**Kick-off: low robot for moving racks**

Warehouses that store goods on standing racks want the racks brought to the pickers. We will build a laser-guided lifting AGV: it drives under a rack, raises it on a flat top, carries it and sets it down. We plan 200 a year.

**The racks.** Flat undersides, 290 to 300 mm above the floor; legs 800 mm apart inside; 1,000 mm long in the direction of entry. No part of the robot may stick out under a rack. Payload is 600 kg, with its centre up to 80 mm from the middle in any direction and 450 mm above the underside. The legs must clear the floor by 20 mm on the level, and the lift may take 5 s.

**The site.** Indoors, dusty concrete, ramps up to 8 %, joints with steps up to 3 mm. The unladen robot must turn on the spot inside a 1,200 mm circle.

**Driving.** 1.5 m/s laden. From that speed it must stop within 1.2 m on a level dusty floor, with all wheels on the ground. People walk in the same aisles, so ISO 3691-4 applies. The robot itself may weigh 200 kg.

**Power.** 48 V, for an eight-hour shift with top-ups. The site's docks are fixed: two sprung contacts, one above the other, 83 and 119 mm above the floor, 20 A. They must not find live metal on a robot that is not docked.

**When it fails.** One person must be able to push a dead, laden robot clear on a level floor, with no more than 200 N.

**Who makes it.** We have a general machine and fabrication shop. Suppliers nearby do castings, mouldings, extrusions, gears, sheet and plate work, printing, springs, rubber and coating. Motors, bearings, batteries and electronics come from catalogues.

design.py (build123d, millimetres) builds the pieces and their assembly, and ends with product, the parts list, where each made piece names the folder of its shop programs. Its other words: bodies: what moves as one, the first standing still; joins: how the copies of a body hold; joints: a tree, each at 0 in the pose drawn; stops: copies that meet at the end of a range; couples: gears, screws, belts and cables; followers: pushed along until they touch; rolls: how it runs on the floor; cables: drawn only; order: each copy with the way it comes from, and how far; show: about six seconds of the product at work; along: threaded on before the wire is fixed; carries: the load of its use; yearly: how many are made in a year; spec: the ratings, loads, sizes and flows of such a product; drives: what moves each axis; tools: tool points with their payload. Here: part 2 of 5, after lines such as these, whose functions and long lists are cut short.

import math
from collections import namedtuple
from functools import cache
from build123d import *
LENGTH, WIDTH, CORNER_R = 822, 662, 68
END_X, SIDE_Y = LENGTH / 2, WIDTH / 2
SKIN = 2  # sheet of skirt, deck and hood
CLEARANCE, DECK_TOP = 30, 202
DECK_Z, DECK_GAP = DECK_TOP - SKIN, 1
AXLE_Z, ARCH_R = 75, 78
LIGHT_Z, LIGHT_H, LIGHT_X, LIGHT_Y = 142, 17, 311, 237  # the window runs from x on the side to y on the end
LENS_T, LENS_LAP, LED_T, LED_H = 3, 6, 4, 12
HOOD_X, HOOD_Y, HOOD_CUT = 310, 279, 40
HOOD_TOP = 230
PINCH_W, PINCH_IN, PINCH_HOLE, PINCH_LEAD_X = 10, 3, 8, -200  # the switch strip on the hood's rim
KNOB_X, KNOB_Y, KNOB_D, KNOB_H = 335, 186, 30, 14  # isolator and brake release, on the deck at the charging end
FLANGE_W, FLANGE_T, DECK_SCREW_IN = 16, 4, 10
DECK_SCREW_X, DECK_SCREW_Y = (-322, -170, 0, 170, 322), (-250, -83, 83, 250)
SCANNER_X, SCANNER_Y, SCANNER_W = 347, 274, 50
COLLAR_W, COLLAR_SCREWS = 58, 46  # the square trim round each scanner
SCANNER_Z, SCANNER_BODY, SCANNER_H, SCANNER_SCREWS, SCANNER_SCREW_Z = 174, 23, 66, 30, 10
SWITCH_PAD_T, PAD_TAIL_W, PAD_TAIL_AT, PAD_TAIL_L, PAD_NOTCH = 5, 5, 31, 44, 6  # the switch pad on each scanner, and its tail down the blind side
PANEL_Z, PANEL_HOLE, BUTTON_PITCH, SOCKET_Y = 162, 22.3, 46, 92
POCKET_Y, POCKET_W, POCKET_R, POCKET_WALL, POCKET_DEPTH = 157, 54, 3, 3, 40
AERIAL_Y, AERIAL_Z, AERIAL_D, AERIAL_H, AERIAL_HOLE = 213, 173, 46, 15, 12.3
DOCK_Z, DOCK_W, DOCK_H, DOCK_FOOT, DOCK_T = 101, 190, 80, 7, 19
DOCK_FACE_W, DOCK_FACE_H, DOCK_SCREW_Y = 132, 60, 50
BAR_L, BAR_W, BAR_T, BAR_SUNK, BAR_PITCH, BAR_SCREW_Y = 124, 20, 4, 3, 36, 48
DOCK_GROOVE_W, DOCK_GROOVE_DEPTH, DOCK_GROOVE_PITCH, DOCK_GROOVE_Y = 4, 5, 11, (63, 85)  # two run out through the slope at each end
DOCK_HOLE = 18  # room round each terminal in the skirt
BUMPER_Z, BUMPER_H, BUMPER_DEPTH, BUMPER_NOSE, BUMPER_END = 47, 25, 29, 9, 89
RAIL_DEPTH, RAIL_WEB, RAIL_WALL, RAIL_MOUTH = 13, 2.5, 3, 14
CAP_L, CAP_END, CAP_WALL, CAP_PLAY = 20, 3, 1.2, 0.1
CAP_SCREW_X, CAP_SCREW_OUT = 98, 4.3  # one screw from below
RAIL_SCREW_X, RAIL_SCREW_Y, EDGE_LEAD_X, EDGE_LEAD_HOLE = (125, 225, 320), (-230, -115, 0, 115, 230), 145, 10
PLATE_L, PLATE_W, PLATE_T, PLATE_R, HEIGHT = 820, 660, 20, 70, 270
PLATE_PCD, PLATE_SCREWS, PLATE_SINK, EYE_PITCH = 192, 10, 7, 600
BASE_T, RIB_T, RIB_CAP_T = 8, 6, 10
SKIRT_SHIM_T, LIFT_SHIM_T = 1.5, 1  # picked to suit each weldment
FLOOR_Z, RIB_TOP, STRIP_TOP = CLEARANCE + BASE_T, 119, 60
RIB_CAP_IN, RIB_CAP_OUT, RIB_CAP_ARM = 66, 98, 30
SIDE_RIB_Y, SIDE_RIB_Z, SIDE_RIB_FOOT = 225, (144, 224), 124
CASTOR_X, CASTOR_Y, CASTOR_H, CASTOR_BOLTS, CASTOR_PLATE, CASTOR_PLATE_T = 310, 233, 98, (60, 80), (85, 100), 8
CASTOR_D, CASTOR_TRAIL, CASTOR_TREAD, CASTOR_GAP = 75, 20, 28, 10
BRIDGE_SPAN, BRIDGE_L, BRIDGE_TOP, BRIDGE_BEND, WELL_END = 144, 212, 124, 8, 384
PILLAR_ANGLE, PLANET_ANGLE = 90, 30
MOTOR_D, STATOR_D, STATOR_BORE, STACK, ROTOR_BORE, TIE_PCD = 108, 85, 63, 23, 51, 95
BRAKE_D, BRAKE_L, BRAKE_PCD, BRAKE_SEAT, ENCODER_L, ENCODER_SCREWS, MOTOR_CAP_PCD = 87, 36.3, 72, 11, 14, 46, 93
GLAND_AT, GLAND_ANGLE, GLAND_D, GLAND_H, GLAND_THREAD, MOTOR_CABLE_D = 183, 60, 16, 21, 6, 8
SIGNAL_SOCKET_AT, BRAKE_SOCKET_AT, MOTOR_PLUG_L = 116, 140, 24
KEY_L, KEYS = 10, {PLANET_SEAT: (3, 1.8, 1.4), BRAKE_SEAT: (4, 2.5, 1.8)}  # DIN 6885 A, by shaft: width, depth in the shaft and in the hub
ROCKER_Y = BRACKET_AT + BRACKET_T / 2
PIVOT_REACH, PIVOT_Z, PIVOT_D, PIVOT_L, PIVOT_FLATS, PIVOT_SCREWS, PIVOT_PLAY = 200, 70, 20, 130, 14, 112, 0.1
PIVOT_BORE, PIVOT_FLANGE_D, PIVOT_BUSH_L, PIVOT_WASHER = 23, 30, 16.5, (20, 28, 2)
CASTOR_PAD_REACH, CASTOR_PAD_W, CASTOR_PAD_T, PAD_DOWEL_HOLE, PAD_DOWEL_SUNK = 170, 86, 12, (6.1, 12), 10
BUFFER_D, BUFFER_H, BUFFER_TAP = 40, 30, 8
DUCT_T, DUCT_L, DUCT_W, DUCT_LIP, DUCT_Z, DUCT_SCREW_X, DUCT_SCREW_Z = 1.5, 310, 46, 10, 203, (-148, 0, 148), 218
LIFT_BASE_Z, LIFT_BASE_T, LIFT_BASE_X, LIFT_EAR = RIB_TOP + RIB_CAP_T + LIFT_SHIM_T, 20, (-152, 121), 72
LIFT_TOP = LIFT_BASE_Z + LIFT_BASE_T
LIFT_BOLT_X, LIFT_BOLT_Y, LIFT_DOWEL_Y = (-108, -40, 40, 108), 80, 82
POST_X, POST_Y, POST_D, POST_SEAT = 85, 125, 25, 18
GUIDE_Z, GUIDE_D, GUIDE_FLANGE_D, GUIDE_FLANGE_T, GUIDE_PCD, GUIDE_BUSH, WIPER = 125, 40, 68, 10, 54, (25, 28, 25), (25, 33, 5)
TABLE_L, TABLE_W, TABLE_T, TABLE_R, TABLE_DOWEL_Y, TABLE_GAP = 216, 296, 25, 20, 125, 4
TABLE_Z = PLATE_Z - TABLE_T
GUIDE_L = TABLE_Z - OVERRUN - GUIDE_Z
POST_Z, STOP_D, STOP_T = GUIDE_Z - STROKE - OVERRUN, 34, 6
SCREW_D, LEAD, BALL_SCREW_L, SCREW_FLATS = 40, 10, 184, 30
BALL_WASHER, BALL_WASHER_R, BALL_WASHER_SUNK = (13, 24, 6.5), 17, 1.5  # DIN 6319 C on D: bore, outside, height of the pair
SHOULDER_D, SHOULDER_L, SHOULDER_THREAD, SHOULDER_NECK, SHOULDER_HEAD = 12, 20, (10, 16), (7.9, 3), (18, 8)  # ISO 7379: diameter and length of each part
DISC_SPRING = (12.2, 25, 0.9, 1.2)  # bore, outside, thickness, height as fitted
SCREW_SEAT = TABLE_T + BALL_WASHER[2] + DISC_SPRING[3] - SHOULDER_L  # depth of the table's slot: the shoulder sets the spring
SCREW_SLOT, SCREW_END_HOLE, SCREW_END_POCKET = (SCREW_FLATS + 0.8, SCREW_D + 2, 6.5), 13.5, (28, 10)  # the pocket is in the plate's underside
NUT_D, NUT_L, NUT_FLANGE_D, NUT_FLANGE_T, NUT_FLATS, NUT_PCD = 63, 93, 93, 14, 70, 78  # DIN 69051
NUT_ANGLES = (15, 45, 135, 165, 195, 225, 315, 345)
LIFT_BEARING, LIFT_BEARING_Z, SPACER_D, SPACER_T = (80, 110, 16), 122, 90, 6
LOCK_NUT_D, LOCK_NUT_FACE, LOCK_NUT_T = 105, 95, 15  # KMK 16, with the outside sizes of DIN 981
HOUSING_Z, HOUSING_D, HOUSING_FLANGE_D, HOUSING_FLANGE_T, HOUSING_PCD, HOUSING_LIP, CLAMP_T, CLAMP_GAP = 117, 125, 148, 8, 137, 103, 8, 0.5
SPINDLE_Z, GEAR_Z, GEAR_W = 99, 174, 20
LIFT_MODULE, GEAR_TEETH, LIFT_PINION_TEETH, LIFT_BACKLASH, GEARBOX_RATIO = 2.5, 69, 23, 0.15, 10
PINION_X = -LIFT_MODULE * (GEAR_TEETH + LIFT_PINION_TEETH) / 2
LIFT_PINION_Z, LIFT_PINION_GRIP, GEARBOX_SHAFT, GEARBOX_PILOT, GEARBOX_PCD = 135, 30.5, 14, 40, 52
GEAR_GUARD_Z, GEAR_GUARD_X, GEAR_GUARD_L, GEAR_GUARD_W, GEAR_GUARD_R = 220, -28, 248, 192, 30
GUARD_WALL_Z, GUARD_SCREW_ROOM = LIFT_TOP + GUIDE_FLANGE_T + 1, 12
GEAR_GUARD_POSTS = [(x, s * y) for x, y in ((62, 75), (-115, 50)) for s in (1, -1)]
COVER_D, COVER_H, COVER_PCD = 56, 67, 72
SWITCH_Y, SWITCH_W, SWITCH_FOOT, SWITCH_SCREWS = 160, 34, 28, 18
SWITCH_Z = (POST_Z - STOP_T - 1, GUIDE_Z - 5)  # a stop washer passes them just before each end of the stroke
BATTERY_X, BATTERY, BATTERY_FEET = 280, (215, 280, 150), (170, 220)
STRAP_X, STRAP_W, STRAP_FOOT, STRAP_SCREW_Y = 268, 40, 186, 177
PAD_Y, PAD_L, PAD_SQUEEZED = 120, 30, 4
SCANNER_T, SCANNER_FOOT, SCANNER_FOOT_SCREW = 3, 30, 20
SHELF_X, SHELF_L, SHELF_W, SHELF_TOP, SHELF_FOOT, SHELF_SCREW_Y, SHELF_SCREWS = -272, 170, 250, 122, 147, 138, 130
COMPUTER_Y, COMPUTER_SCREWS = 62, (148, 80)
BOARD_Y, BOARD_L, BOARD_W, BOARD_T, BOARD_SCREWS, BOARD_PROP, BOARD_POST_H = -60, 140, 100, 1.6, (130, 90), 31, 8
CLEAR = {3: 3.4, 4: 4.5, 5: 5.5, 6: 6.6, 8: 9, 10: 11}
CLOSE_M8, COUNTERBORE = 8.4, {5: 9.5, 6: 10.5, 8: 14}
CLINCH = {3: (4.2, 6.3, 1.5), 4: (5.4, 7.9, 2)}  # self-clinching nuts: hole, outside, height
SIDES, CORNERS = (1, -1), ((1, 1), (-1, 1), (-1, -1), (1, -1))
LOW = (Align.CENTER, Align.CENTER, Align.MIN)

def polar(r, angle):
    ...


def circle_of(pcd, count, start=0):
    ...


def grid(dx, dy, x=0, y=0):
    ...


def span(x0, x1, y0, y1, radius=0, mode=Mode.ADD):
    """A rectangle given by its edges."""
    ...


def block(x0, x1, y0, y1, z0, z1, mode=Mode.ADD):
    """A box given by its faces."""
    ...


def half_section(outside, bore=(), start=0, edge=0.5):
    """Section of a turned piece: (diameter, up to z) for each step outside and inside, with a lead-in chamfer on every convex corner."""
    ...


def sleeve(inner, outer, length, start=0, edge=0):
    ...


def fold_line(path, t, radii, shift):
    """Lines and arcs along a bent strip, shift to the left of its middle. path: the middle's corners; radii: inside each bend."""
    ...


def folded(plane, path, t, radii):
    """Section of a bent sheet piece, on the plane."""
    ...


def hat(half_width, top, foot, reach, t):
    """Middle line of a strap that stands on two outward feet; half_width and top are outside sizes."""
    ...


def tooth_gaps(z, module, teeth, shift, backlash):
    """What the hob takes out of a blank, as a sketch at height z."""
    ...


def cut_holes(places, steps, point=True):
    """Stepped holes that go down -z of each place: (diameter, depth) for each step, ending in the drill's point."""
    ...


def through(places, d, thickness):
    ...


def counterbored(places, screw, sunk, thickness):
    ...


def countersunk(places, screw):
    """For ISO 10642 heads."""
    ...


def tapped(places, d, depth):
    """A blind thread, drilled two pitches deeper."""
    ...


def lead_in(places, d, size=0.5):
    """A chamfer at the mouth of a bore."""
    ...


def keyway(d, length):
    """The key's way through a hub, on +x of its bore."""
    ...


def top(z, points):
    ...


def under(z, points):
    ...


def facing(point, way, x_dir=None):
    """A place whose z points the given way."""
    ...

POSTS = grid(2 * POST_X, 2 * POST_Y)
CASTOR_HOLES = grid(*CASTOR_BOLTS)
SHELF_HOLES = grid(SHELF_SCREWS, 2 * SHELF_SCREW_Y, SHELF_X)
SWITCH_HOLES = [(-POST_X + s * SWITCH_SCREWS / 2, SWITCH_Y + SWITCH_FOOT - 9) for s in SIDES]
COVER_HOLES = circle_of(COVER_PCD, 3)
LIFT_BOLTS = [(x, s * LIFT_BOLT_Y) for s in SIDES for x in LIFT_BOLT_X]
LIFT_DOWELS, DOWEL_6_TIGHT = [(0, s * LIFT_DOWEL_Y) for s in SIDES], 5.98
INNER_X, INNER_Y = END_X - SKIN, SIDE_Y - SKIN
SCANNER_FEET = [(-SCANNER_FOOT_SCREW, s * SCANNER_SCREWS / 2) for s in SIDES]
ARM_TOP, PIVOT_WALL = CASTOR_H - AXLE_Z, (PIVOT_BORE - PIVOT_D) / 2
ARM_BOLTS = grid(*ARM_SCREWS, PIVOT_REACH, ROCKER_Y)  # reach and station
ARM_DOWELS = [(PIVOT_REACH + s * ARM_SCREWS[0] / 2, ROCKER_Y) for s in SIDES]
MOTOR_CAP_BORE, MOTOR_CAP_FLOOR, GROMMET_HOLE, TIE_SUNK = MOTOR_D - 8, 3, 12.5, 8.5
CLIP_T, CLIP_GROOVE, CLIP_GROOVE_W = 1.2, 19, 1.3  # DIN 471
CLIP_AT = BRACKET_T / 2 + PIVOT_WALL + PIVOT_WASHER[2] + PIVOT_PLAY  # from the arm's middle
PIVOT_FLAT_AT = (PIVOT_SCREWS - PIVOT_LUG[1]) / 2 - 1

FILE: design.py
@cache
def make_rocker_pin():
    """Its flat ends lie in the lugs' forks and are screwed up into them from below; z runs outward."""
    arm = ROCKER_Y - CASTOR_Y
    with BuildPart() as pin:
        revolve(half_section([(PIVOT_D, PIVOT_L / 2)], start=-PIVOT_L / 2, edge=1), Axis.Z)
        for z in (CLIP_AT + CLIP_T - CLIP_GROOVE_W, -CLIP_AT - CLIP_T):
            revolve(sleeve(CLIP_GROOVE, PIVOT_D + 2, CLIP_GROOVE_W, arm + z), Axis.Z, mode=Mode.SUBTRACT)
        for a, b in CORNERS:
            block(a * PIVOT_FLATS / 2, a * PIVOT_D, -PIVOT_D, PIVOT_D, b * PIVOT_FLAT_AT, b * PIVOT_L, Mode.SUBTRACT)
        through([facing((PIVOT_FLATS / 2, 0, s * PIVOT_SCREWS / 2), (1, 0, 0)) for s in SIDES], CLOSE_M8, PIVOT_FLATS)
    return pin.part


@cache
def make_castor_pad():
    """Is dowelled on an arm and reaches over the castor, which is its origin; turned or turned over for each corner."""
    def here(points):
        return top(CASTOR_PAD_T / 2, [(reach - CASTOR_X, at - CASTOR_Y) for reach, at in points])

    with BuildPart() as pad:
        with BuildSketch():
            RectangleRounded(*CASTOR_PLATE, 8)
            span(CASTOR_PAD_REACH - CASTOR_X, 0, -CASTOR_PAD_W / 2, CASTOR_PAD_W / 2, 8)  # passes between the lugs
        extrude(amount=CASTOR_PAD_T / 2, both=True)
        through(top(CASTOR_PAD_T / 2, CASTOR_HOLES) + here(ARM_BOLTS), 8, CASTOR_PAD_T)
        through(here(ARM_DOWELS), DOWEL_6_TIGHT, CASTOR_PAD_T)
    return pad.part


DUCT_H = SIDE_RIB_Z[1] - DUCT_Z
CABLE_TRAY_FOLD = (Plane.YZ, [(DUCT_T / 2, DUCT_H), (DUCT_T / 2, DUCT_T / 2), (DUCT_W, DUCT_T / 2), (DUCT_W, DUCT_LIP)], DUCT_T, [DUCT_T] * 2)


@cache
def make_cable_tray():
    """Hangs on the side rib and leads the harness over the balance arm."""
    with BuildPart() as tray:
        extrude(folded(*CABLE_TRAY_FOLD), DUCT_L / 2, both=True)
        through([facing((x, DUCT_T, DUCT_SCREW_Z - DUCT_Z), (0, 1, 0)) for x in DUCT_SCREW_X], CLEAR[5], DUCT_T)
        with BuildSketch():  # slots for cable ties
            with Locations((0, DUCT_W / 2)):
                with GridLocations(64, 20, 4, 2):
                    SlotOverall(8, 3)
        extrude(amount=DUCT_T, mode=Mode.SUBTRACT)
    return tray.part


# ================================================================ Lift
GUIDE_BOLTS = circle_of(GUIDE_PCD, 4, 45)
HOUSING_BOLTS = circle_of(HOUSING_PCD, 6, 30)
GEARBOX_BOLTS = [(PINION_X + x, y) for x, y in circle_of(GEARBOX_PCD, 4, 45)]
NUT_BOLTS = [polar(NUT_PCD / 2, a) for a in NUT_ANGLES]
PLATE_BOLTS = circle_of(PLATE_PCD, PLATE_SCREWS)
TABLE_DOWELS = [(0, s * TABLE_DOWEL_Y) for s in SIDES]
BEARINGS_TOP = LIFT_BEARING_Z + 2 * LIFT_BEARING[2]
HOUSING_TOP = LIFT_TOP + HOUSING_FLANGE_T
GUIDE_SPIGOT, POST_BORE = GUIDE_D - 0.03, POST_D - 0.04  # the guides are located by bores in the base, and the posts (ground h6) pressed into bores in the table
LIFT_DOWEL_HOLE, PLATE_DOWEL_TIGHT, PLATE_DOWEL_HOLE, EYE_SINK = 6.5, 7.98, 8.2, 14
LIFT_SHIM_X, LIFT_SHIM_SCREWS = (LIFT_BOLT_X[-1] + LIFT_BOLT_X[-2]) / 2, LIFT_BOLT_X[-1] - LIFT_BOLT_X[-2]


@cache
def make_lift_base():
    """Holds screw, gearbox and guides at their distances, all bored in one setting"""
    t = LIFT_BASE_T
    with BuildPart() as base:
        with BuildSketch() as plan:
            span(*LIFT_BASE_X, -RIB_CAP_OUT, RIB_CAP_OUT)
            for s in SIDES:
                span(s * POST_X - LIFT_EAR / 2, s * POST_X + LIFT_EAR / 2, -POST_Y - LIFT_EAR / 2, POST_Y + LIFT_EAR / 2)
            fillet(plan.vertices(), 12)
        extrude(amount=t)
        for places, d in (([(0, 0)], HOUSING_D), ([(PINION_X, 0)], GEARBOX_PILOT), (POSTS, GUIDE_D)):
            through(top(t, places), d, t)
            lead_in(top(t, places), d)
        through(top(t, LIFT_BOLTS), CLEAR[8], t)
        through(top(t, GEARBOX_BOLTS), CLEAR[5], t)
        through(top(t, HOUSING_BOLTS + [(x + u, y + v) for x, y in POSTS for u, v in GUIDE_BOLTS]), 6, t)
        through(top(t, LIFT_DOWELS), LIFT_DOWEL_HOLE, t)
        through(top(t, GEAR_GUARD_POSTS), 5, t)
    return base.part


@cache
def make_lift_shim():
    """Four level the lift base on the welded caps, picked from 0.5 to 1.5 in steps of 0.1"""
    with BuildPart() as shim:
        with BuildSketch():
            RectangleRounded(LIFT_SHIM_SCREWS + 24, 24, 3)
        extrude(amount=LIFT_SHIM_T)
        through(top(LIFT_SHIM_T, [(s * LIFT_SHIM_SCREWS / 2, 0) for s in SIDES]), CLEAR[8], LIFT_SHIM_T)
    return shim.part


@cache
def make_bearing_housing():
    """Its lip takes the payload from the lower bearing; the lock nut lies below it, free for a hook spanner"""
    length = HOUSING_TOP - HOUSING_Z
    with BuildPart() as housing:
        revolve(half_section([(HOUSING_D - 0.12, LIFT_TOP - HOUSING_Z), (HOUSING_FLANGE_D, length)], [(HOUSING_LIP, LIFT_BEARING_Z - HOUSING_Z), (LIFT_BEARING[1], length)]), Axis.Z)
        through(top(length, HOUSING_BOLTS), CLEAR[6], HOUSING_FLANGE_T)
    return housing.part


@cache
def make_clamp_ring():
    """Clamps the bearings' outer rings: its flange stays clear of the housing"""
    spigot = HOUSING_TOP + CLAMP_GAP - BEARINGS_TOP
    with BuildPart() as ring:
        revolve(half_section([(LIFT_BEARING[1] - 0.2, spigot), (HOUSING_FLANGE_D, spigot + CLAMP_T)], [(HOUSING_LIP, spigot + CLAMP_T)]), Axis.Z)
        through(top(spigot + CLAMP_T, HOUSING_BOLTS), CLEAR[6], CLAMP_T)
    return ring.part


SPACER_Z = LIFT_BEARING_Z - SPACER_T
SPINDLE_THREAD = SPACER_Z + 1 - SPINDLE_Z


@cache
def make_bearing_spacer():
    """Takes the lock nut's force through the housing's lip to the lower inner ring"""
    with BuildPart() as spacer:
        revolve(sleeve(LIFT_BEARING[0] + 0.1, SPACER_D, SPACER_T, edge=0.4), Axis.Z)
    return spacer.part


@cache
def make_nut_spindle():
    """Carries the ball nut and the gear in the bearings"""
    length, seat = GEAR_Z - SPINDLE_Z, BEARINGS_TOP - SPINDLE_Z
    with BuildPart() as spindle:
        revolve(half_section([(LIFT_BEARING[0] + 0.02, seat), (88, seat + 3), (96, length)], [(NUT_D + 0.03, length)], edge=1), Axis.Z)
        revolve(sleeve(LIFT_BEARING[0] - 3, 90, 3, SPINDLE_THREAD), Axis.Z, mode=Mode.SUBTRACT)  # relief of the M80 x 2 thread
        tapped(top(length, NUT_BOLTS), 8, 13)
    return spindle.part


@cache
def make_lift_gear():
    """Centred on the ball nut and clamped under its flange"""
    with BuildPart() as gear:
        revolve(sleeve(NUT_D + 0.03, LIFT_MODULE * (GEAR_TEETH + 2), GEAR_W, edge=1), Axis.Z)
        extrude(tooth_gaps(0, LIFT_MODULE, GEAR_TEETH, 0, LIFT_BACKLASH), GEAR_W, (0, 0, 1), mode=Mode.SUBTRACT)
        through(top(GEAR_W, NUT_BOLTS), CLEAR[8], GEAR_W)
    return gear.part


LIFT_PINION_TEETH_Z = (GEAR_Z - 1 - LIFT_PINION_Z, GEAR_Z + GEAR_W + 1 - LIFT_PINION_Z)
LIFT_KEY_W, LIFT_KEYWAY = 5, GEARBOX_SHAFT / 2 + 2.3  # DIN 6885


@cache
def make_lift_pinion():
    """Keyed on the gearbox's shaft"""
    low, high = LIFT_PINION_TEETH_Z
    with BuildPart() as pinion:
        revolve(half_section([(30, low), (LIFT_MODULE * (LIFT_PINION_TEETH + 2), high)], [(GEARBOX_SHAFT, LIFT_PINION_GRIP), (22, high)]), Axis.Z)
        extrude(tooth_gaps(low, LIFT_MODULE, LIFT_PINION_TEETH, 0, LIFT_BACKLASH), high - low, (0, 0, 1), mode=Mode.SUBTRACT)
        block(0, LIFT_KEYWAY, -LIFT_KEY_W / 2, LIFT_KEY_W / 2, 0, LIFT_PINION_GRIP, Mode.SUBTRACT)
    return pinion.part


UPPER_BUSH_Z = GUIDE_L - WIPER[2] - 2 - GUIDE_BUSH[2]


@cache
def make_guide_housing():
    """Its two ends are the lift's hard stops"""
    flange = LIFT_TOP - GUIDE_Z
    bore = [(GUIDE_BUSH[1], GUIDE_L - WIPER[2] - 1), (WIPER[1], GUIDE_L)]
    with BuildPart() as housing:
        revolve(half_section([(GUIDE_SPIGOT, flange), (GUIDE_FLANGE_D, flange + GUIDE_FLANGE_T), (GUIDE_D, GUIDE_L)], bore), Axis.Z)
        through(top(flange + GUIDE_FLANGE_T, GUIDE_BOLTS), CLEAR[6], GUIDE_FLANGE_T)
    return housing.part


POST_L = TABLE_Z + POST_SEAT - POST_Z


@cache
def make_guide_post():
    """Pressed into the table and drawn home by its screw; the washer under it is the upper stop"""
    with BuildPart() as post:
        revolve(half_section([(POST_D, POST_L)], edge=1), Axis.Z)
        tapped(top(POST_L, [(0, 0)]), 10, 26)
        tapped(under(0, [(0, 0)]), 8, 17)
    return post.part


@cache
def make_stop_washer():
    """Bears the drive's full force at the upper stop"""
    with BuildPart() as washer:
        revolve(sleeve(CLOSE_M8, STOP_D, STOP_T, edge=0.4), Axis.Z)
    return washer.part


GUARD_WALL_FOLD = (Plane.XY, [(a * (GEAR_GUARD_L - SKIN) / 2, b * (GEAR_GUARD_W - SKIN) / 2) for a, b in ((0, -1), (1, -1), (1, 1), (0, 1))], SKIN, [GEAR_GUARD_R - SKIN] * 2)


@cache
def make_guard_wall():
    """Two hang from the gear guard and leave less than a finger's room over the lift base"""
    with BuildPart() as wall:
        extrude(folded(*GUARD_WALL_FOLD), GEAR_GUARD_Z - GUARD_WALL_Z, (0, 0, 1))
    return wall.part


@cache
def make_gear_guard():
    """Covers the greased gears when the table is up"""
    with BuildPart() as guard:
        with BuildSketch():
            with Locations((GEAR_GUARD_X, 0)):
                RectangleRounded(GEAR_GUARD_L, GEAR_GUARD_W, GEAR_GUARD_R)
            Circle(SCREW_D / 2 + 3, mode=Mode.SUBTRACT)
        extrude(amount=SKIN)
        through(top(SKIN, GEAR_GUARD_POSTS), CLEAR[5], SKIN)
    return guard.part


@cache
def make_screw_cover():
    """Keeps dirt off the screw's lower end and catches its grease"""
    with BuildPart() as cover:
        revolve(half_section([(COVER_PCD + 12, 4), (COVER_D, COVER_H)], [(COVER_D - 4, COVER_H)]), Axis.Z)
        through(top(4, COVER_HOLES), CLEAR[4], 4)
    return cover.part


@cache
def make_lift_table():
    """The posts take all tilt: the table rests on the ball screw on a spherical washer, a shoulder screw pulls it down, and a slot keeps the ball screw from turning"""
    with BuildPart() as table:
        with BuildSketch():
            RectangleRounded(TABLE_L, TABLE_W, TABLE_R)
        extrude(amount=TABLE_T)
        through(under(0, POSTS), POST_BORE, POST_SEAT)
        lead_in(under(0, POSTS), POST_BORE)
        with BuildSketch():
            RectangleRounded(*SCREW_SLOT)
        extrude(amount=SCREW_SEAT, mode=Mode.SUBTRACT)
        through(top(TABLE_T, [(0, 0)]), SCREW_END_HOLE, TABLE_T)
        countersunk(top(TABLE_T, POSTS), 10)
        through(top(TABLE_T, PLATE_BOLTS), 6, TABLE_T)
        through(top(TABLE_T, TABLE_DOWELS), PLATE_DOWEL_TIGHT, TABLE_T)
        through(top(TABLE_T, GEAR_GUARD_POSTS[:2]), GUARD_SCREW_ROOM, TABLE_T)
    return table.part


@cache
def make_lift_plate():
    with BuildPart() as plate:
        with BuildSketch():
            RectangleRounded(PLATE_L, PLATE_W, PLATE_R)
        extrude(amount=PLATE_T)
        chamfer(plate.edges().group_by(Axis.Z)[-1], 1)
        counterbored(top(PLATE_T, PLATE_BOLTS), 6, PLATE_SINK, PLATE_T)
        with Locations(*top(PLATE_T, grid(EYE_PITCH, EYE_PITCH))):  # M8, for lifting eyes or rack pins
            CounterSinkHole(4, EYE_SINK / 2, counter_sink_angle=90)
        cut_holes(under(0, TABLE_DOWELS), [(PLATE_DOWEL_HOLE, 8)])
        through(under(0, [(0, 0)]), *SCREW_END_POCKET)  # room for the shoulder screw's head
    return plate.part


SWITCH_BRACKET_FOLD = (Plane.YZ, [(SWITCH_FOOT, SKIN / 2), (SKIN / 2, SKIN / 2), (SKIN / 2, LIFT_BASE_Z - 1 - FLOOR_Z)], SKIN, [SKIN])


@cache
def make_switch_bracket():
    """Slots let both end switches be set"""
    with BuildPart() as bracket:
        extrude(folded(*SWITCH_BRACKET_FOLD), SWITCH_W / 2, both=True)
        through(top(SKIN, [(x + POST_X, y - SWITCH_Y) for x, y in SWITCH_HOLES]), CLEAR[5], SKIN)
        with BuildSketch(Plane.XZ):
            with Locations(*[(0, z - FLOOR_Z) for z in SWITCH_Z]):
                SlotOverall(10.4, 8.4, rotation=90)
        extrude(amount=-SKIN, mode=Mode.SUBTRACT)
    return bracket.part


# ================================================================ Trays and brackets for the electrics
COMPUTER_HOLES = grid(*COMPUTER_SCREWS, 0, COMPUTER_Y)
BOARD_HOLES = grid(*BOARD_SCREWS) + [(0, s * BOARD_PROP) for s in SIDES]
SCANNER_BRACKET_FOLD = (Plane.XZ, [(-SCANNER_FOOT, SCANNER_T / 2), (-SCANNER_T / 2, SCANNER_T / 2), (-SCANNER_T / 2, SCANNER_Z + SCANNER_SCREW_Z + 10 - BRIDGE_TOP)], SCANNER_T, [SCANNER_T])


@cache
def make_scanner_bracket():
    """Upright slots let the scanner be levelled."""
    with BuildPart() as bracket:
        extrude(folded(*SCANNER_BRACKET_FOLD), SCANNER_W / 2, both=True)
        through(top(SCANNER_T, SCANNER_FEET), CLEAR[4], SCANNER_T)
        with BuildSketch(Plane.YZ):
            with Locations(*[(s * SCANNER_SCREWS / 2, SCANNER_Z + SCANNER_SCREW_Z - BRIDGE_TOP) for s in SIDES]):
                SlotOverall(7.5, CLEAR[4], rotation=90)
        extrude(amount=-SCANNER_T, mode=Mode.SUBTRACT)
    return bracket.part


CONTROL_SHELF_FOLD = (Plane.YZ, hat(SHELF_W / 2, SHELF_TOP - FLOOR_Z, 0, SHELF_FOOT, SKIN), SKIN, [SKIN] * 4)


@cache
def make_control_shelf():
    high = SHELF_TOP - FLOOR_Z
    with BuildPart() as shelf:
        extrude(folded(*CONTROL_SHELF_FOLD), SHELF_L / 2, both=True)
        through(top(SKIN, [(x - SHELF_X, y) for x, y in SHELF_HOLES]), CLEAR[5], SKIN)
        through(top(high, COMPUTER_HOLES), CLINCH[4][0], SKIN)
        through(top(high, [(x, y + BOARD_Y) for x, y in BOARD_HOLES]), CLINCH[3][0], SKIN)
    return shelf.part


BATTERY_STRAP_FOLD = (Plane.YZ, hat(BATTERY[1] / 2 + 2 * SKIN + 0.5, FLOOR_Z + BATTERY[2] + PAD_SQUEEZED + SKIN - BRIDGE_TOP, 0, STRAP_FOOT, SKIN), SKIN, [SKIN] * 4)


@cache
def make_battery_strap():
    with BuildPart() as strap:
        extrude(folded(*BATTERY_STRAP_FOLD), STRAP_W / 2, both=True)
        through(top(SKIN, [(0, s * STRAP_SCREW_Y) for s in SIDES]), CLEAR[5], SKIN)
    return strap.part


@cache
def make_io_board():
    with BuildPart() as board:
        with BuildSketch():
            Rectangle(BOARD_L, BOARD_W)
        extrude(amount=BOARD_T)
        through(top(BOARD_T, BOARD_HOLES), 3.2, BOARD_T)
    return board.part


# ================================================================ Skirt, deck and bumpers. Each half is drawn at +x
def round_end(out, start):
    """Corners of a line round one end of the robot, so far outside the skirt."""
    return [(start, -SIDE_Y - out), (END_X + out, -SIDE_Y - out), (END_X + out, SIDE_Y + out), (start, SIDE_Y + out)]


def on_end(y, z, out=0):
    return facing((END_X + out, y, z), (1, 0, 0))


def rail_screws(out):
    return [facing((x, s * (SIDE_Y + out), BUMPER_Z), (0, s, 0)) for s in SIDES for x in RAIL_SCREW_X] + [on_end(y, BUMPER_Z, out) for y in RAIL_SCREW_Y]


def edge_lead(out):
    return facing((EDGE_LEAD_X, SIDE_Y + out, BUMPER_Z), (0, 1, 0))


SKIRT_FOLD = (Plane.XY.offset(CLEARANCE), round_end(-SKIN / 2, 0), SKIN, [CORNER_R - SKIN] * 2)
DECK_SCREWS = [(x, s * (SIDE_Y - DECK_SCREW_IN)) for s in SIDES for x in DECK_SCREW_X] + [(s * (END_X - DECK_SCREW_IN), y) for s in SIDES for y in DECK_SCREW_Y]
BARS = [s * BAR_PITCH / 2 for s in SIDES]
DOCK_BOLTS = [(s * DOCK_SCREW_Y, 0) for s in SIDES]


def skirt_half():
    """Both halves are welded into a ring, which the bumper rails clamp to the chassis' strips."""
    with BuildPart() as skirt:
        extrude(folded(*SKIRT_FOLD), DECK_TOP - CLEARANCE, (0, 0, 1))
        with BuildSketch(Plane.XZ):  # wheel arches
            SlotOverall(2 * (AXLE_Z + ARCH_R), 2 * ARCH_R, rotation=90)
        extrude(amount=WIDTH, both=True, mode=Mode.SUBTRACT)
        for s in SIDES:  # light windows
            block(LIGHT_X, LENGTH, s * LIGHT_Y, s * WIDTH, LIGHT_Z - LIGHT_H / 2, LIGHT_Z + LIGHT_H / 2, Mode.SUBTRACT)
        through(rail_screws(0), CLEAR[6], SKIN)
        through([edge_lead(0)], EDGE_LEAD_HOLE, SKIN)
    return skirt.part


@cache
def make_charging_skirt():
    with BuildPart() as skirt:
        add(skirt_half())
        through([on_end(y, DOCK_Z) for y, _ in DOCK_BOLTS], CLEAR[5], SKIN)
        through([on_end(0, DOCK_Z + z) for z in BARS], DOCK_HOLE, SKIN)
    return skirt.part


@cache
def make_control_skirt():
    with BuildPart() as skirt:
        add(skirt_half())
        through([on_end(y, PANEL_Z) for y in (-SOCKET_Y, -BUTTON_PITCH, 0, BUTTON_PITCH, SOCKET_Y)], PANEL_HOLE, SKIN)
        through([on_end(s * AERIAL_Y, AERIAL_Z) for s in SIDES], AERIAL_HOLE, SKIN)
        with BuildSketch(Plane.YZ.offset(END_X)):
            with Locations(*[(s * POCKET_Y, PANEL_Z) for s in SIDES]):
                RectangleRounded(POCKET_W, POCKET_W, POCKET_R)
        extrude(amount=-SKIN, mode=Mode.SUBTRACT)
    return skirt.part


def deck_flange(screws):
    with BuildPart() as flange:
        Box(2 * screws[-1] + 24, FLANGE_W, FLANGE_T, align=LOW)
        through(top(FLANGE_T, [(x, 0) for x in screws]), 4, FLANGE_T)
    return flange.part


@cache
def make_side_flange():
    return deck_flange(DECK_SCREW_X)


@cache
def make_end_flange():
    return deck_flange(DECK_SCREW_Y)


@cache
def make_pocket_tube():
    with BuildPart() as tube:
        with BuildSketch():
            RectangleRounded(POCKET_W + 2 * POCKET_WALL, POCKET_W + 2 * POCKET_WALL, POCKET_R + POCKET_WALL)
            RectangleRounded(POCKET_W, POCKET_W, POCKET_R, mode=Mode.SUBTRACT)
        extrude(amount=POCKET_DEPTH - SKIN)
    return tube.part


@cache
def make_pocket_back():
    with BuildPart() as back:
        with BuildSketch():
            RectangleRounded(POCKET_W + 2 * POCKET_WALL, POCKET_W + 2 * POCKET_WALL, POCKET_R + POCKET_WALL)
            Circle(PANEL_HOLE / 2, mode=Mode.SUBTRACT)
        extrude(amount=SKIN)
    return back.part


def round_corner(inside, lap):
    """Corners of a line behind a light window, from the corner's centre."""
    r = CORNER_R - inside
    return [(LIGHT_X - lap - END_X + CORNER_R, r), (r, r), (r, LIGHT_Y - lap - SIDE_Y + CORNER_R)]


LENS_FOLD = (Plane.XY, round_corner(SKIN + LENS_T / 2, LENS_LAP), LENS_T, [CORNER_R - SKIN - LENS_T])


@cache
def make_light_lens():
    with BuildPart() as lens:
        extrude(folded(*LENS_FOLD), LIGHT_H / 2 + LENS_LAP, both=True)
    return lens.part

def hood_corners(inside):
    """The hood's outline round the +x end, so far inside its outer face."""
    x, y, cut = HOOD_X - inside, HOOD_Y - inside, HOOD_CUT - inside * (2 - math.sqrt(2))
    return [(x - cut, -y), (x, cut - y), (x, y - cut), (x - cut, y)]


def hood_outline(inside, radius, mode=Mode.ADD):
    corners = hood_corners(inside)
    outline = Polygon(*corners, *[(-x, -y) for x, y in corners], align=None, mode=Mode.PRIVATE).face()
    add(outline.fillet_2d(radius, outline.vertices()), mode=mode)


COLLARS = [Pos(s * SCANNER_X, s * SCANNER_Y) * Rot(0, 0, 135 - 90 * s) for s in SIDES]  # x points out of the corner
COLLAR_HOLES = grid(COLLAR_SCREWS, COLLAR_SCREWS)


@cache
def make_scanner_collar():
    """Closes the deck round a scanner's neck."""
    with BuildPart() as collar:
        with BuildSketch():
            RectangleRounded(COLLAR_W, COLLAR_W, 2)
            Circle(SCANNER_W / 2 + 0.5, mode=Mode.SUBTRACT)
            span(-COLLAR_W, 0, -PAD_NOTCH / 2, PAD_NOTCH / 2, mode=Mode.SUBTRACT)  # passes the switch pad's tail
        extrude(amount=SKIN)
        through(top(SKIN, COLLAR_HOLES), CLEAR[3], SKIN)
    return collar.part


@cache
def make_deck():
    with BuildPart() as deck:
        with BuildSketch():
            RectangleRounded(2 * (INNER_X - DECK_GAP), 2 * (INNER_Y - DECK_GAP), CORNER_R - SKIN - DECK_GAP)
            hood_outline(SKIN, SKIN, Mode.SUBTRACT)
            with Locations(*COLLARS):  # for the switch pads' tails
                span(-PAD_TAIL_AT - PAD_NOTCH / 2, 0, -PAD_NOTCH / 2, PAD_NOTCH / 2, mode=Mode.SUBTRACT)
        extrude(amount=SKIN)
        through([Pos(0, 0, SKIN) * place for place in COLLARS], SCANNER_W + 5, SKIN)
        through([place * hole for place in COLLARS for hole in top(SKIN, COLLAR_HOLES)], 3, SKIN)
        through(top(SKIN, DECK_SCREWS), CLEAR[5], SKIN)  # one size up, for the welded skirt
        through(top(SKIN, [(KNOB_X, s * KNOB_Y) for s in SIDES]), KNOB_D + 4, SKIN)
    return deck.part


HOOD_WALL_FOLD = (Plane.XY, [(0, SKIN / 2 - HOOD_Y), *hood_corners(SKIN / 2), (0, HOOD_Y - SKIN / 2)], SKIN, [SKIN] * 4)


@cache
def make_hood_wall():
    with BuildPart() as wall:
        extrude(folded(*HOOD_WALL_FOLD), HOOD_TOP - SKIN - DECK_TOP, (0, 0, 1))
    return wall.part


PINCH_LEAD = (PINCH_LEAD_X, PINCH_IN + PINCH_W / 2 - HOOD_Y)


@cache
def make_hood_top():
    """The lift table rises through it"""
    with BuildPart() as lid:
        with BuildSketch():
            hood_outline(0, 2 * SKIN)
            RectangleRounded(TABLE_L + 2 * TABLE_GAP, TABLE_W + 2 * TABLE_GAP, TABLE_R + TABLE_GAP, mode=Mode.SUBTRACT)
        extrude(amount=SKIN)
        through(top(SKIN, [PINCH_LEAD]), PINCH_HOLE, SKIN)
    return lid.part


RAIL_HALF = [(0, BUMPER_H / 2), (RAIL_DEPTH, BUMPER_H / 2), (RAIL_DEPTH, RAIL_MOUTH / 2), (RAIL_DEPTH - RAIL_WALL, RAIL_MOUTH / 2),
             (RAIL_DEPTH - RAIL_WALL, BUMPER_H / 2 - RAIL_WALL), (RAIL_WEB, BUMPER_H / 2 - RAIL_WALL)]
RAIL_SECTION = RAIL_HALF + [(u, -v) for u, v in RAIL_HALF[::-1]]
CAP_SCREWS = [(CAP_SCREW_X, s * (SIDE_Y + CAP_SCREW_OUT)) for s in SIDES]
BUMPER_START = Plane((BUMPER_END, -SIDE_Y, BUMPER_Z), (0, -1, 0), (-1, 0, 0))


def bumper_line():
    return Pos(0, 0, BUMPER_Z) * Wire(fold_line(round_end(0, BUMPER_END), 0, [CORNER_R] * 2, 0))


def bumper_nose(start, grow=0, mode=Mode.ADD):
    """The rounded section of the rubber, from u = start outward."""
    depth, half = BUMPER_DEPTH + grow, BUMPER_H / 2 + grow
    nose = Polygon((start, -half), (depth, -half), (depth, half), (start, half), align=None, mode=Mode.PRIVATE).face()
    add(nose.fillet_2d(BUMPER_NOSE + grow, nose.vertices().group_by(Axis.X)[-1]), mode=mode)


@cache
def make_bumper_rail():
    with BuildPart() as rail:
        with BuildSketch(BUMPER_START):
            Polygon(*RAIL_SECTION[::-1], align=None)
        sweep(path=bumper_line())
        through(rail_screws(RAIL_WEB), CLEAR[6], RAIL_WEB)  # one size up, for the welded chassis
        through(under(BUMPER_Z - BUMPER_H / 2, CAP_SCREWS), 3, RAIL_WALL)
        through([edge_lead(RAIL_WEB)], EDGE_LEAD_HOLE, RAIL_WEB)
    return rail.part


@cache
def make_left_bumper_cap():
    """A shoe over the ends of rail and rubber, open toward the skirt."""
    with BuildPart() as cap:
        with BuildSketch():
            bumper_nose(0, CAP_WALL + CAP_PLAY)
        extrude(amount=CAP_L)
        chamfer(cap.edges().group_by(Axis.Z)[0].filter_by(lambda e: e.center().X > 1), 1)
        with BuildSketch(Plane.XY.offset(CAP_END)):
            bumper_nose(0, CAP_PLAY)
        extrude(amount=CAP_L, mode=Mode.SUBTRACT)
        through(under(0, [(BUMPER_DEPTH - BUMPER_NOSE, 0)]), 8, 0.8)  # the blind outlet for a lead
        through([facing((CAP_SCREW_OUT, -BUMPER_H / 2 - CAP_PLAY - CAP_WALL, CAP_SCREW_X - BUMPER_END + CAP_END), (0, -1, 0))], CLEAR[3], CAP_WALL)
    return cap.part


@cache
def make_right_bumper_cap():
    with BuildPart() as cap:
        add(make_left_bumper_cap())
        mirror(about=Plane.XZ, mode=Mode.REPLACE)
    return cap.part


DOCK_SUNK, DOCK_SINK_D, BAR_SEAT = 8, 10.5, (BAR_L + 0.4, BAR_W + 0.4, 3.7)
DOCK_GROOVES, DOCK_GROOVE_L = grid(sum(DOCK_GROOVE_Y), DOCK_GROOVE_PITCH), DOCK_GROOVE_Y[1] - DOCK_GROOVE_Y[0]


@cache
def make_charging_block():
    with BuildPart() as dock:
        Box(DOCK_W, DOCK_H, DOCK_FOOT, align=LOW)
        for z, size in ((DOCK_FOOT, (DOCK_W, DOCK_H)), (DOCK_T, (DOCK_FACE_W, DOCK_FACE_H))):
            with BuildSketch(Plane.XY.offset(z)):
                Rectangle(*size)
        loft()
        with BuildSketch(Plane.XY.offset(DOCK_T)):
            with Locations(*[(0, y) for y in BARS]):
                RectangleRounded(*BAR_SEAT)
        extrude(amount=-BAR_SUNK, mode=Mode.SUBTRACT)
        with BuildSketch(Plane.XY.offset(DOCK_T)):
            with Locations(*DOCK_GROOVES):
                SlotOverall(DOCK_GROOVE_L, DOCK_GROOVE_W)
        extrude(amount=-DOCK_GROOVE_DEPTH, mode=Mode.SUBTRACT)
        cut_holes(top(DOCK_T, DOCK_BOLTS), [(DOCK_SINK_D, DOCK_SUNK), (CLEAR[5], DOCK_T)], point=False)  # for M5 on washers
        tapped(top(DOCK_T - BAR_SUNK, grid(2 * BAR_SCREW_Y, BAR_PITCH)), 4, 10)
        through(top(DOCK_T, [(0, y) for y in BARS]), CLEAR[4], DOCK_T)  # the middle screws are the terminals
    return dock.part


@cache
def make_contact_bar():
    with BuildPart() as bar:
        with BuildSketch():
            RectangleRounded(BAR_L, BAR_W, 3.5)
        extrude(amount=BAR_T)
        countersunk(top(BAR_T, [(k * BAR_SCREW_Y, 0) for k in (-1, 0, 1)]), 4)
    return bar.part


# ================================================================ Standard parts
def hexagon(across_flats, low, high, mode=Mode.ADD):
    corners = [(*polar(across_flats / math.sqrt(3), 60 * k), low) for k in range(6)]
    extrude(Face(Wire.make_polygon(corners)), high - low, (0, 0, 1), mode=mode)


def disc(d, low, high, x=0, y=0, mode=Mode.ADD):
    with Locations((x, y, low)):
        Cylinder(d / 2, high - low, align=LOW, mode=mode)


@cache
def make_screw(standard, d, length):
    """ISO 4762 cap, ISO 7380 button and ISO 10642 countersunk heads."""
    r, tip = d / 2, 0.12 * d
    if standard == "ISO4762":
        head = {3: 5.5, 4: 7, 5: 8.5, 6: 10, 8: 13}[d] / 2
        outline, key, socket = [(r, 0), (head, 0), (head, 0.9 * d), (head - 0.08 * d, d)], {3: 2.5, 4: 3, 5: 4, 6: 5, 8: 6}[d], 0.55 * d
    elif standard == "ISO7380":
        outline, key, socket = [(r, 0), (0.95 * d, 0), (0.95 * d, 0.08 * d), (0.86 * d, 0.22 * d), (0.39 * d, 0.55 * d)], {3: 2, 4: 2.5, 5: 3}[d], 0.3 * d
    else:
        outline, key, socket = [(r, -0.62 * d), (1.12 * d, 0)], {4: 2.5, 8: 5, 10: 6}[d], 0.44 * d
    crown = outline[-1][1]
    with BuildPart() as screw:
        with BuildSketch(Plane.XZ):
            Polygon((0, -length), (r - tip, -length), (r, tip - length), *outline, (0, crown), align=None)
        revolve(axis=Axis.Z)
        hexagon(key, crown - socket, crown, Mode.SUBTRACT)
    return screw.part


@cache
def make_nut(d, across_flats, height):
    with BuildPart() as nut:
        hexagon(across_flats, 0, height)
        revolve(half_section([(1.156 * across_flats, height)], edge=0.077 * across_flats), Axis.Z, mode=Mode.INTERSECT)
        disc(d, 0, height, mode=Mode.SUBTRACT)
    return nut.part


@cache
def make_ring(bore, outside, width, edge=0):
    """Washers, plain bushes, needle cups and bearing rings."""
    with BuildPart() as ring:
        revolve(sleeve(bore, outside, width, edge=edge), Axis.Z)
    return ring.part


@cache
def make_dowel(d, length):
    with BuildPart() as dowel:
        revolve(half_section([(d, length)], edge=0.1 * d), Axis.Z)
    return dowel.part


@cache
def make_clinch_nut(d):
    hole, outside, height = CLINCH[d]
    with BuildPart() as nut:
        revolve(half_section([(hole, 0), (outside, height)], [(d, height)], -0.9, 0), Axis.Z)
    return nut.part


STUD = {3: 5, 5: 6}


@cache
def make_standoff(d, length):
    with BuildPart() as standoff:
        hexagon({3: 5.5, 5: 8}[d], 0, length)
        disc(d, -STUD[d], 0)
        disc(d, length - 2 * d, length, mode=Mode.SUBTRACT)
    return standoff.part


@cache
def make_key(shaft):
    with BuildPart() as key:
        with BuildSketch():
            SlotOverall(KEY_L, KEYS[shaft][0])
        extrude(amount=KEYS[shaft][0])
    return key.part


@cache
def make_circlip(groove, outside, thickness):
    with BuildPart() as clip:
        with BuildSketch():
            Circle(outside / 2)
            Circle(groove / 2, mode=Mode.SUBTRACT)
            span(-0.8, 0.8, -outside, 0, mode=Mode.SUBTRACT)
        extrude(amount=thickness)
    return clip.part


@cache
def make_pivot_circlip():
    """It thins toward its two lugs, which have holes for the pliers."""
    r, back, lug, gap = CLIP_GROOVE / 2, 2.6, 4, 3.6
    with BuildPart() as clip:
        with BuildSketch():
            with Locations((0, 0.2 * back)):
                Circle(r + 0.8 * back)
            span(-gap / 2 - lug, gap / 2 + lug, -r - lug, 0)
            Circle(r + lug, mode=Mode.INTERSECT)
            Circle(r, mode=Mode.SUBTRACT)
            span(-gap / 2, gap / 2, -r - lug, 0, mode=Mode.SUBTRACT)
            with Locations(*[polar(r + lug / 2, -90 + s * 19) for s in SIDES]):
                Circle(1, mode=Mode.SUBTRACT)
        extrude(amount=CLIP_T)
    return clip.part


@cache
def make_sealed_ring(size, outer):
    bore, outside, width = size
    split, play = bore + 0.32 * (outside - bore), 0.1 * outer
    track = [(split + play, 0.4 * width - play / 2), (split + 1 + play, 0.6 * width + play / 2), (split + play, width)]
    with BuildPart() as ring:
        revolve(half_section([(outside, width)], track, edge=0.3) if outer else half_section(track, [(bore, width)], edge=0.3), Axis.Z)
    return ring.part


@cache
def make_race(size, outer):
    bore, outside, width = size
    middle, ball = (bore + outside) / 2, (outside - bore) / 4
    with BuildPart() as race:
        revolve(sleeve(*((middle + 0.6 * ball, outside) if outer else (bore, middle - 0.6 * ball)), width, edge=0.6), Axis.Z)
        with Locations((0, 0, width / 2)):
            Torus(middle / 2, 0.52 * ball, mode=Mode.SUBTRACT)
    return race.part


@cache
def make_balls(size, count):
    """Balls in their cage."""
    bore, outside, width = size
    middle, ball = (bore + outside) / 2, (outside - bore) / 4
    with BuildPart() as balls:
        revolve(sleeve(middle - 0.35 * ball, middle + 0.35 * ball, 0.6 * ball, width / 2 + 0.1 * ball), Axis.Z)
        with Locations((0, 0, width / 2)):
            with PolarLocations(middle / 2, count):
                Sphere(ball / 2)
    return balls.part


@cache
def make_lip_seal(size):
    bore, outside, width = size
    r, rim = bore / 2, outside / 2
    with BuildPart() as seal:
        with BuildSketch(Plane.XZ):
            Polygon((r + 1, 0), (rim - 0.5, 0), (rim, 0.5), (rim, width), (rim - 1.2, width), (rim - 1.2, 1.5), (r + 2, 1.5), (r + 1.6, width - 1), (r, width - 1), (r, width - 2), align=None)
        revolve(axis=Axis.Z)
    return seal.part


# ================================================================ Bought units of the drives
WINDING_H = 5.5


@cache
def make_stator():
    with BuildPart() as stack:
        revolve(sleeve(STATOR_BORE, STATOR_D, STACK, edge=0.5), Axis.Z)
        with PolarLocations(STATOR_BORE / 2, 18):
            Box(2.4, 1.2, STACK, align=LOW, mode=Mode.SUBTRACT)
    return stack.part


@cache
def make_windings():
    with BuildPart() as windings:
        for z in (-WINDING_H, STACK):
            revolve(sleeve(STATOR_BORE + 2.6, STATOR_D - 4.4, WINDING_H, z, 1.2), Axis.Z)
    return windings.part


@cache
def make_magnet_ring():
    with BuildPart() as rotor:
        revolve(sleeve(ROTOR_BORE, STATOR_BORE - 1.2, STACK + 4, edge=0.5), Axis.Z)
        with PolarLocations(STATOR_BORE / 2 - 0.6, 20):
            Box(5, 0.5, STACK + 4, align=LOW, mode=Mode.SUBTRACT)
    return rotor.part


ENCODER_HOLES = circle_of(ENCODER_SCREWS, 2)
BRAKE_DISC_T, BRAKE_GAP, BRAKE_HUB, BRAKE_HUB_L = 6, 0.2, 24, 18


@cache
def make_brake_body():
    """Armature and coil on three sleeves, which stand on z = 0; drawn released."""
    with BuildPart() as brake:
        revolve(half_section([(BRAKE_D, BRAKE_L)], [(BRAKE_HUB + 1, BRAKE_L)], BRAKE_DISC_T + BRAKE_GAP, 0.8), Axis.Z)
        for x, y in circle_of(BRAKE_PCD, 3, -PILLAR_ANGLE):
            disc(8, 0, 12, x, y)
            disc(4.3, 0, BRAKE_L, x, y, Mode.SUBTRACT)
        through(top(BRAKE_L, ENCODER_HOLES), 3, 7)
    return brake.part


@cache
def make_brake_disc():
    with BuildPart() as rotor:
        revolve(half_section([(BRAKE_PCD - 10, BRAKE_DISC_T + BRAKE_GAP / 2), (BRAKE_HUB, BRAKE_HUB_L)], [(BRAKE_SEAT, BRAKE_HUB_L)], BRAKE_GAP / 2, 0.2), Axis.Z)
        keyway(BRAKE_SEAT, BRAKE_HUB_L)
    return rotor.part


@cache
def make_encoder_body():
    with BuildPart() as encoder:
        with BuildSketch():
            SlotOverall(ENCODER_SCREWS + 8, 10)
        extrude(amount=2)
        revolve(half_section([(36, ENCODER_L)], edge=0.8), Axis.Z)
        disc(31, 1.5, ENCODER_L - 2, mode=Mode.SUBTRACT)
        disc(12.4, 0, ENCODER_L, mode=Mode.SUBTRACT)
        through(top(2, ENCODER_HOLES), CLEAR[3], 2)
    return encoder.part


@cache
def make_encoder_disc():
    with BuildPart() as wheel:
        revolve(half_section([(12, 6), (29, 7), (12, 11)], [(8.04, 11)], 1, 0), Axis.Z)
    return wheel.part


@cache
def make_signal_socket():
    """Keyed M12 socket with its plug."""
    with BuildPart() as socket:
        revolve(half_section([(12, 0), (14, 8), (15, 17), (11, MOTOR_PLUG_L)], start=-4, edge=0.4), Axis.Z)
        hexagon(15, 0, 4)
    return socket.part


@cache
def make_motor_gland():
    """Body and dome nut, tightened on the motor's cable."""
    with BuildPart() as gland:
        revolve(half_section([(GLAND_D, 0), (15, 7), (17, GLAND_H)], [(MOTOR_CABLE_D + 0.2, GLAND_H)], -GLAND_THREAD, 0.8), Axis.Z)
        for low, high in ((0, 5), (7, GLAND_H - 5)):
            hexagon(18, low, high)
        disc(MOTOR_CABLE_D + 0.2, 0, GLAND_H, mode=Mode.SUBTRACT)
    return gland.part


@cache
def make_blind_grommet():
    with BuildPart() as grommet:
        revolve(half_section([(16, 0), (GROMMET_HOLE, MOTOR_CAP_FLOOR), (GROMMET_HOLE + 1, MOTOR_CAP_FLOOR + 0.8)], start=-1.5, edge=0.3), Axis.Z)
    return grommet.part


@cache
def make_lead_bush():
    """Lines the hole through rail, skirt, shim and side strip; it is split, and goes round the lead after its ferrules have passed."""
    grip = RAIL_WEB + SKIN + SKIRT_SHIM_T + RIB_T
    with BuildPart() as bush:
        revolve(half_section([(EDGE_LEAD_HOLE + 1, -grip), (EDGE_LEAD_HOLE, 0), (EDGE_LEAD_HOLE + 3, 1)], [(4.2, 1)], -grip - 1.2, 0.3), Axis.Z)
    return bush.part


@cache
def make_pivot_bush():
    """The flange's seat lies on z = 0, the body below."""
    with BuildPart() as bush:
        revolve(half_section([(PIVOT_BORE, 0), (PIVOT_FLANGE_D, PIVOT_WALL)], [(PIVOT_D + 0.06, PIVOT_WALL)], PIVOT_WALL - PIVOT_BUSH_L, 0.3), Axis.Z)
    return bush.part


@cache
def make_buffer():
    """Rubber on one tapped plate, which lies on z = 0; it hangs below."""
    with BuildPart() as buffer:
        revolve(half_section([(BUFFER_D, 0)], start=-BUFFER_H, edge=0), Axis.Z)
        fillet(buffer.edges().group_by(Axis.Z)[0], 3)
        through(top(0, [(0, 0)]), 8, BUFFER_TAP + 2)
    return buffer.part


CASTOR_AXLE_Z = CASTOR_D / 2 - CASTOR_H


@cache
def make_castor_plate():
    with BuildPart() as plate:
        with BuildSketch():
            RectangleRounded(*CASTOR_PLATE, 10)
        extrude(amount=-CASTOR_PLATE_T)
        revolve(half_section([(20, -21.1), (14, -16), (70, -CASTOR_PLATE_T)], start=-22.5, edge=0.3), Axis.Z)  # king pin and upper race
        through(top(0, CASTOR_HOLES), CLEAR[8], CASTOR_PLATE_T)
    return plate.part


@cache
def make_castor_fork():
    with BuildPart() as fork:
        with BuildSketch(Plane.XZ):
            Polygon((-24, -20), (-14, -34), (CASTOR_TRAIL - 6, CASTOR_AXLE_Z - 11), (CASTOR_TRAIL + 11, CASTOR_AXLE_Z - 8), (CASTOR_TRAIL + 11, -20), align=None)
        extrude(amount=CASTOR_GAP / 2 - 0.3, both=True)
        disc(70, -21, -16.05)
        cut_holes([Pos(0, 0, -16)], [(14.1, 5), (21, 7)], point=False)
        with Locations(facing((CASTOR_TRAIL, 0, CASTOR_AXLE_Z), (0, 1, 0))):
            Cylinder(6, CASTOR_GAP + 2 * CASTOR_TREAD - 4)
        for s in SIDES:
            with Locations(facing((CASTOR_TRAIL, s * (CASTOR_GAP / 2 + CASTOR_TREAD - 2.8), CASTOR_AXLE_Z), (0, s, 0))):
                Cylinder(9, 2.5, align=LOW)
    return fork.part


@cache
def make_castor_wheel():
    with BuildPart() as wheel:
        revolve(half_section([(CASTOR_D, CASTOR_TREAD)], [(12.1, CASTOR_TREAD - 3), (46, CASTOR_TREAD)], edge=0), Axis.Z)
        fillet(wheel.edges().filter_by(GeomType.CIRCLE).group_by(SortBy.RADIUS)[-1], 3)
    return wheel.part


BALL_WASHER_Z = TABLE_Z + SCREW_SEAT - BALL_WASHER[2]
SCREW_Z, SCREW_END_TAP = BALL_WASHER_Z + BALL_WASHER_SUNK - BALL_SCREW_L, SHOULDER_THREAD[1] + 4


@cache
def make_ball_screw():
    """Its end has two flats, a seat for the spherical washer and a thread. Right-hand ball track of 10 lead"""
    with BuildPart() as screw:
        revolve(half_section([(SCREW_D, BALL_SCREW_L)], edge=1), Axis.Z)
        for s in SIDES:
            block(s * SCREW_FLATS / 2, s * SCREW_D, -SCREW_D, SCREW_D, TABLE_Z - 2 - SCREW_Z, BALL_SCREW_L, Mode.SUBTRACT)
        cut_holes(top(BALL_SCREW_L, [(0, 0)]), [(BALL_WASHER[1] + 0.2, BALL_WASHER_SUNK), (SHOULDER_THREAD[0], BALL_WASHER_SUNK + SCREW_END_TAP)], point=False)
    return screw.part


@cache
def make_shoulder_screw():
    """Its shoulder stands on z = 0, tight on the ball screw."""
    (thread_d, thread_l), (neck_d, neck_l), (head_d, head_h) = SHOULDER_THREAD, SHOULDER_NECK, SHOULDER_HEAD
    crown = SHOULDER_L + head_h
    with BuildPart() as screw:
        revolve(half_section([(thread_d, -neck_l), (neck_d, 0), (SHOULDER_D - 0.02, SHOULDER_L), (head_d, crown)], start=-thread_l, edge=0.3), Axis.Z)
        hexagon(6, crown - 5, crown, Mode.SUBTRACT)
    return screw.part


CONE_SEAT = [(7.1, 0), (BALL_WASHER[1] / 2, 0), (BALL_WASHER[1] / 2, 5), (7.1, 2.17)]  # a cone of 120 degrees


@cache
def make_cone_seat():
    with BuildPart() as seat:
        with BuildSketch(Plane.XZ):
            Polygon(*CONE_SEAT, align=None)
        revolve(axis=Axis.Z)
    return seat.part


@cache
def make_spherical_washer():
    """As it lies in its seat."""
    (r, z), slope = CONE_SEAT[-1], math.radians(30)
    with BuildPart() as washer:
        revolve(sleeve(*BALL_WASHER), Axis.Z)
        with Locations((0, 0, z - r * math.tan(slope) + BALL_WASHER_R / math.cos(slope))):
            Sphere(BALL_WASHER_R, mode=Mode.INTERSECT)
    return washer.part


@cache
def make_disc_spring():
    bore, outside, t, height = DISC_SPRING
    with BuildPart() as spring:
        with BuildSketch(Plane.XZ):
            Polygon((outside / 2, 0), (outside / 2, t), (bore / 2, height), (bore / 2, height - t), align=None)
        revolve(axis=Axis.Z)
    return spring.part


@cache
def make_ball_nut():
    """The flange's seat lies on z = 0, the body below."""
    with BuildPart() as nut:
        revolve(half_section([(NUT_D, 0), (NUT_FLANGE_D, NUT_FLANGE_T)], [(SCREW_D + 0.2, NUT_FLANGE_T)], NUT_FLANGE_T - NUT_L, 0.8), Axis.Z)
        Box(NUT_FLANGE_D, NUT_FLATS, 2 * NUT_L, mode=Mode.INTERSECT)
        through(top(NUT_FLANGE_T, NUT_BOLTS), CLEAR[8], NUT_FLANGE_T)
    return nut.part


@cache
def make_lock_nut():
    """A set screw in its rim presses a threaded insert on to the thread and locks it."""
    with BuildPart() as nut:
        revolve(half_section([(LOCK_NUT_D, LOCK_NUT_T - 2), (LOCK_NUT_FACE, LOCK_NUT_T)], [(LIFT_BEARING[0], LOCK_NUT_T)]), Axis.Z)
        with PolarLocations(LOCK_NUT_D / 2, 4, 45):
            Box(7, 8, LOCK_NUT_T, align=LOW, mode=Mode.SUBTRACT)
        through([facing((LOCK_NUT_D / 2, 0, LOCK_NUT_T / 2 - 1), (1, 0, 0))], 4, 3)
    return nut.part
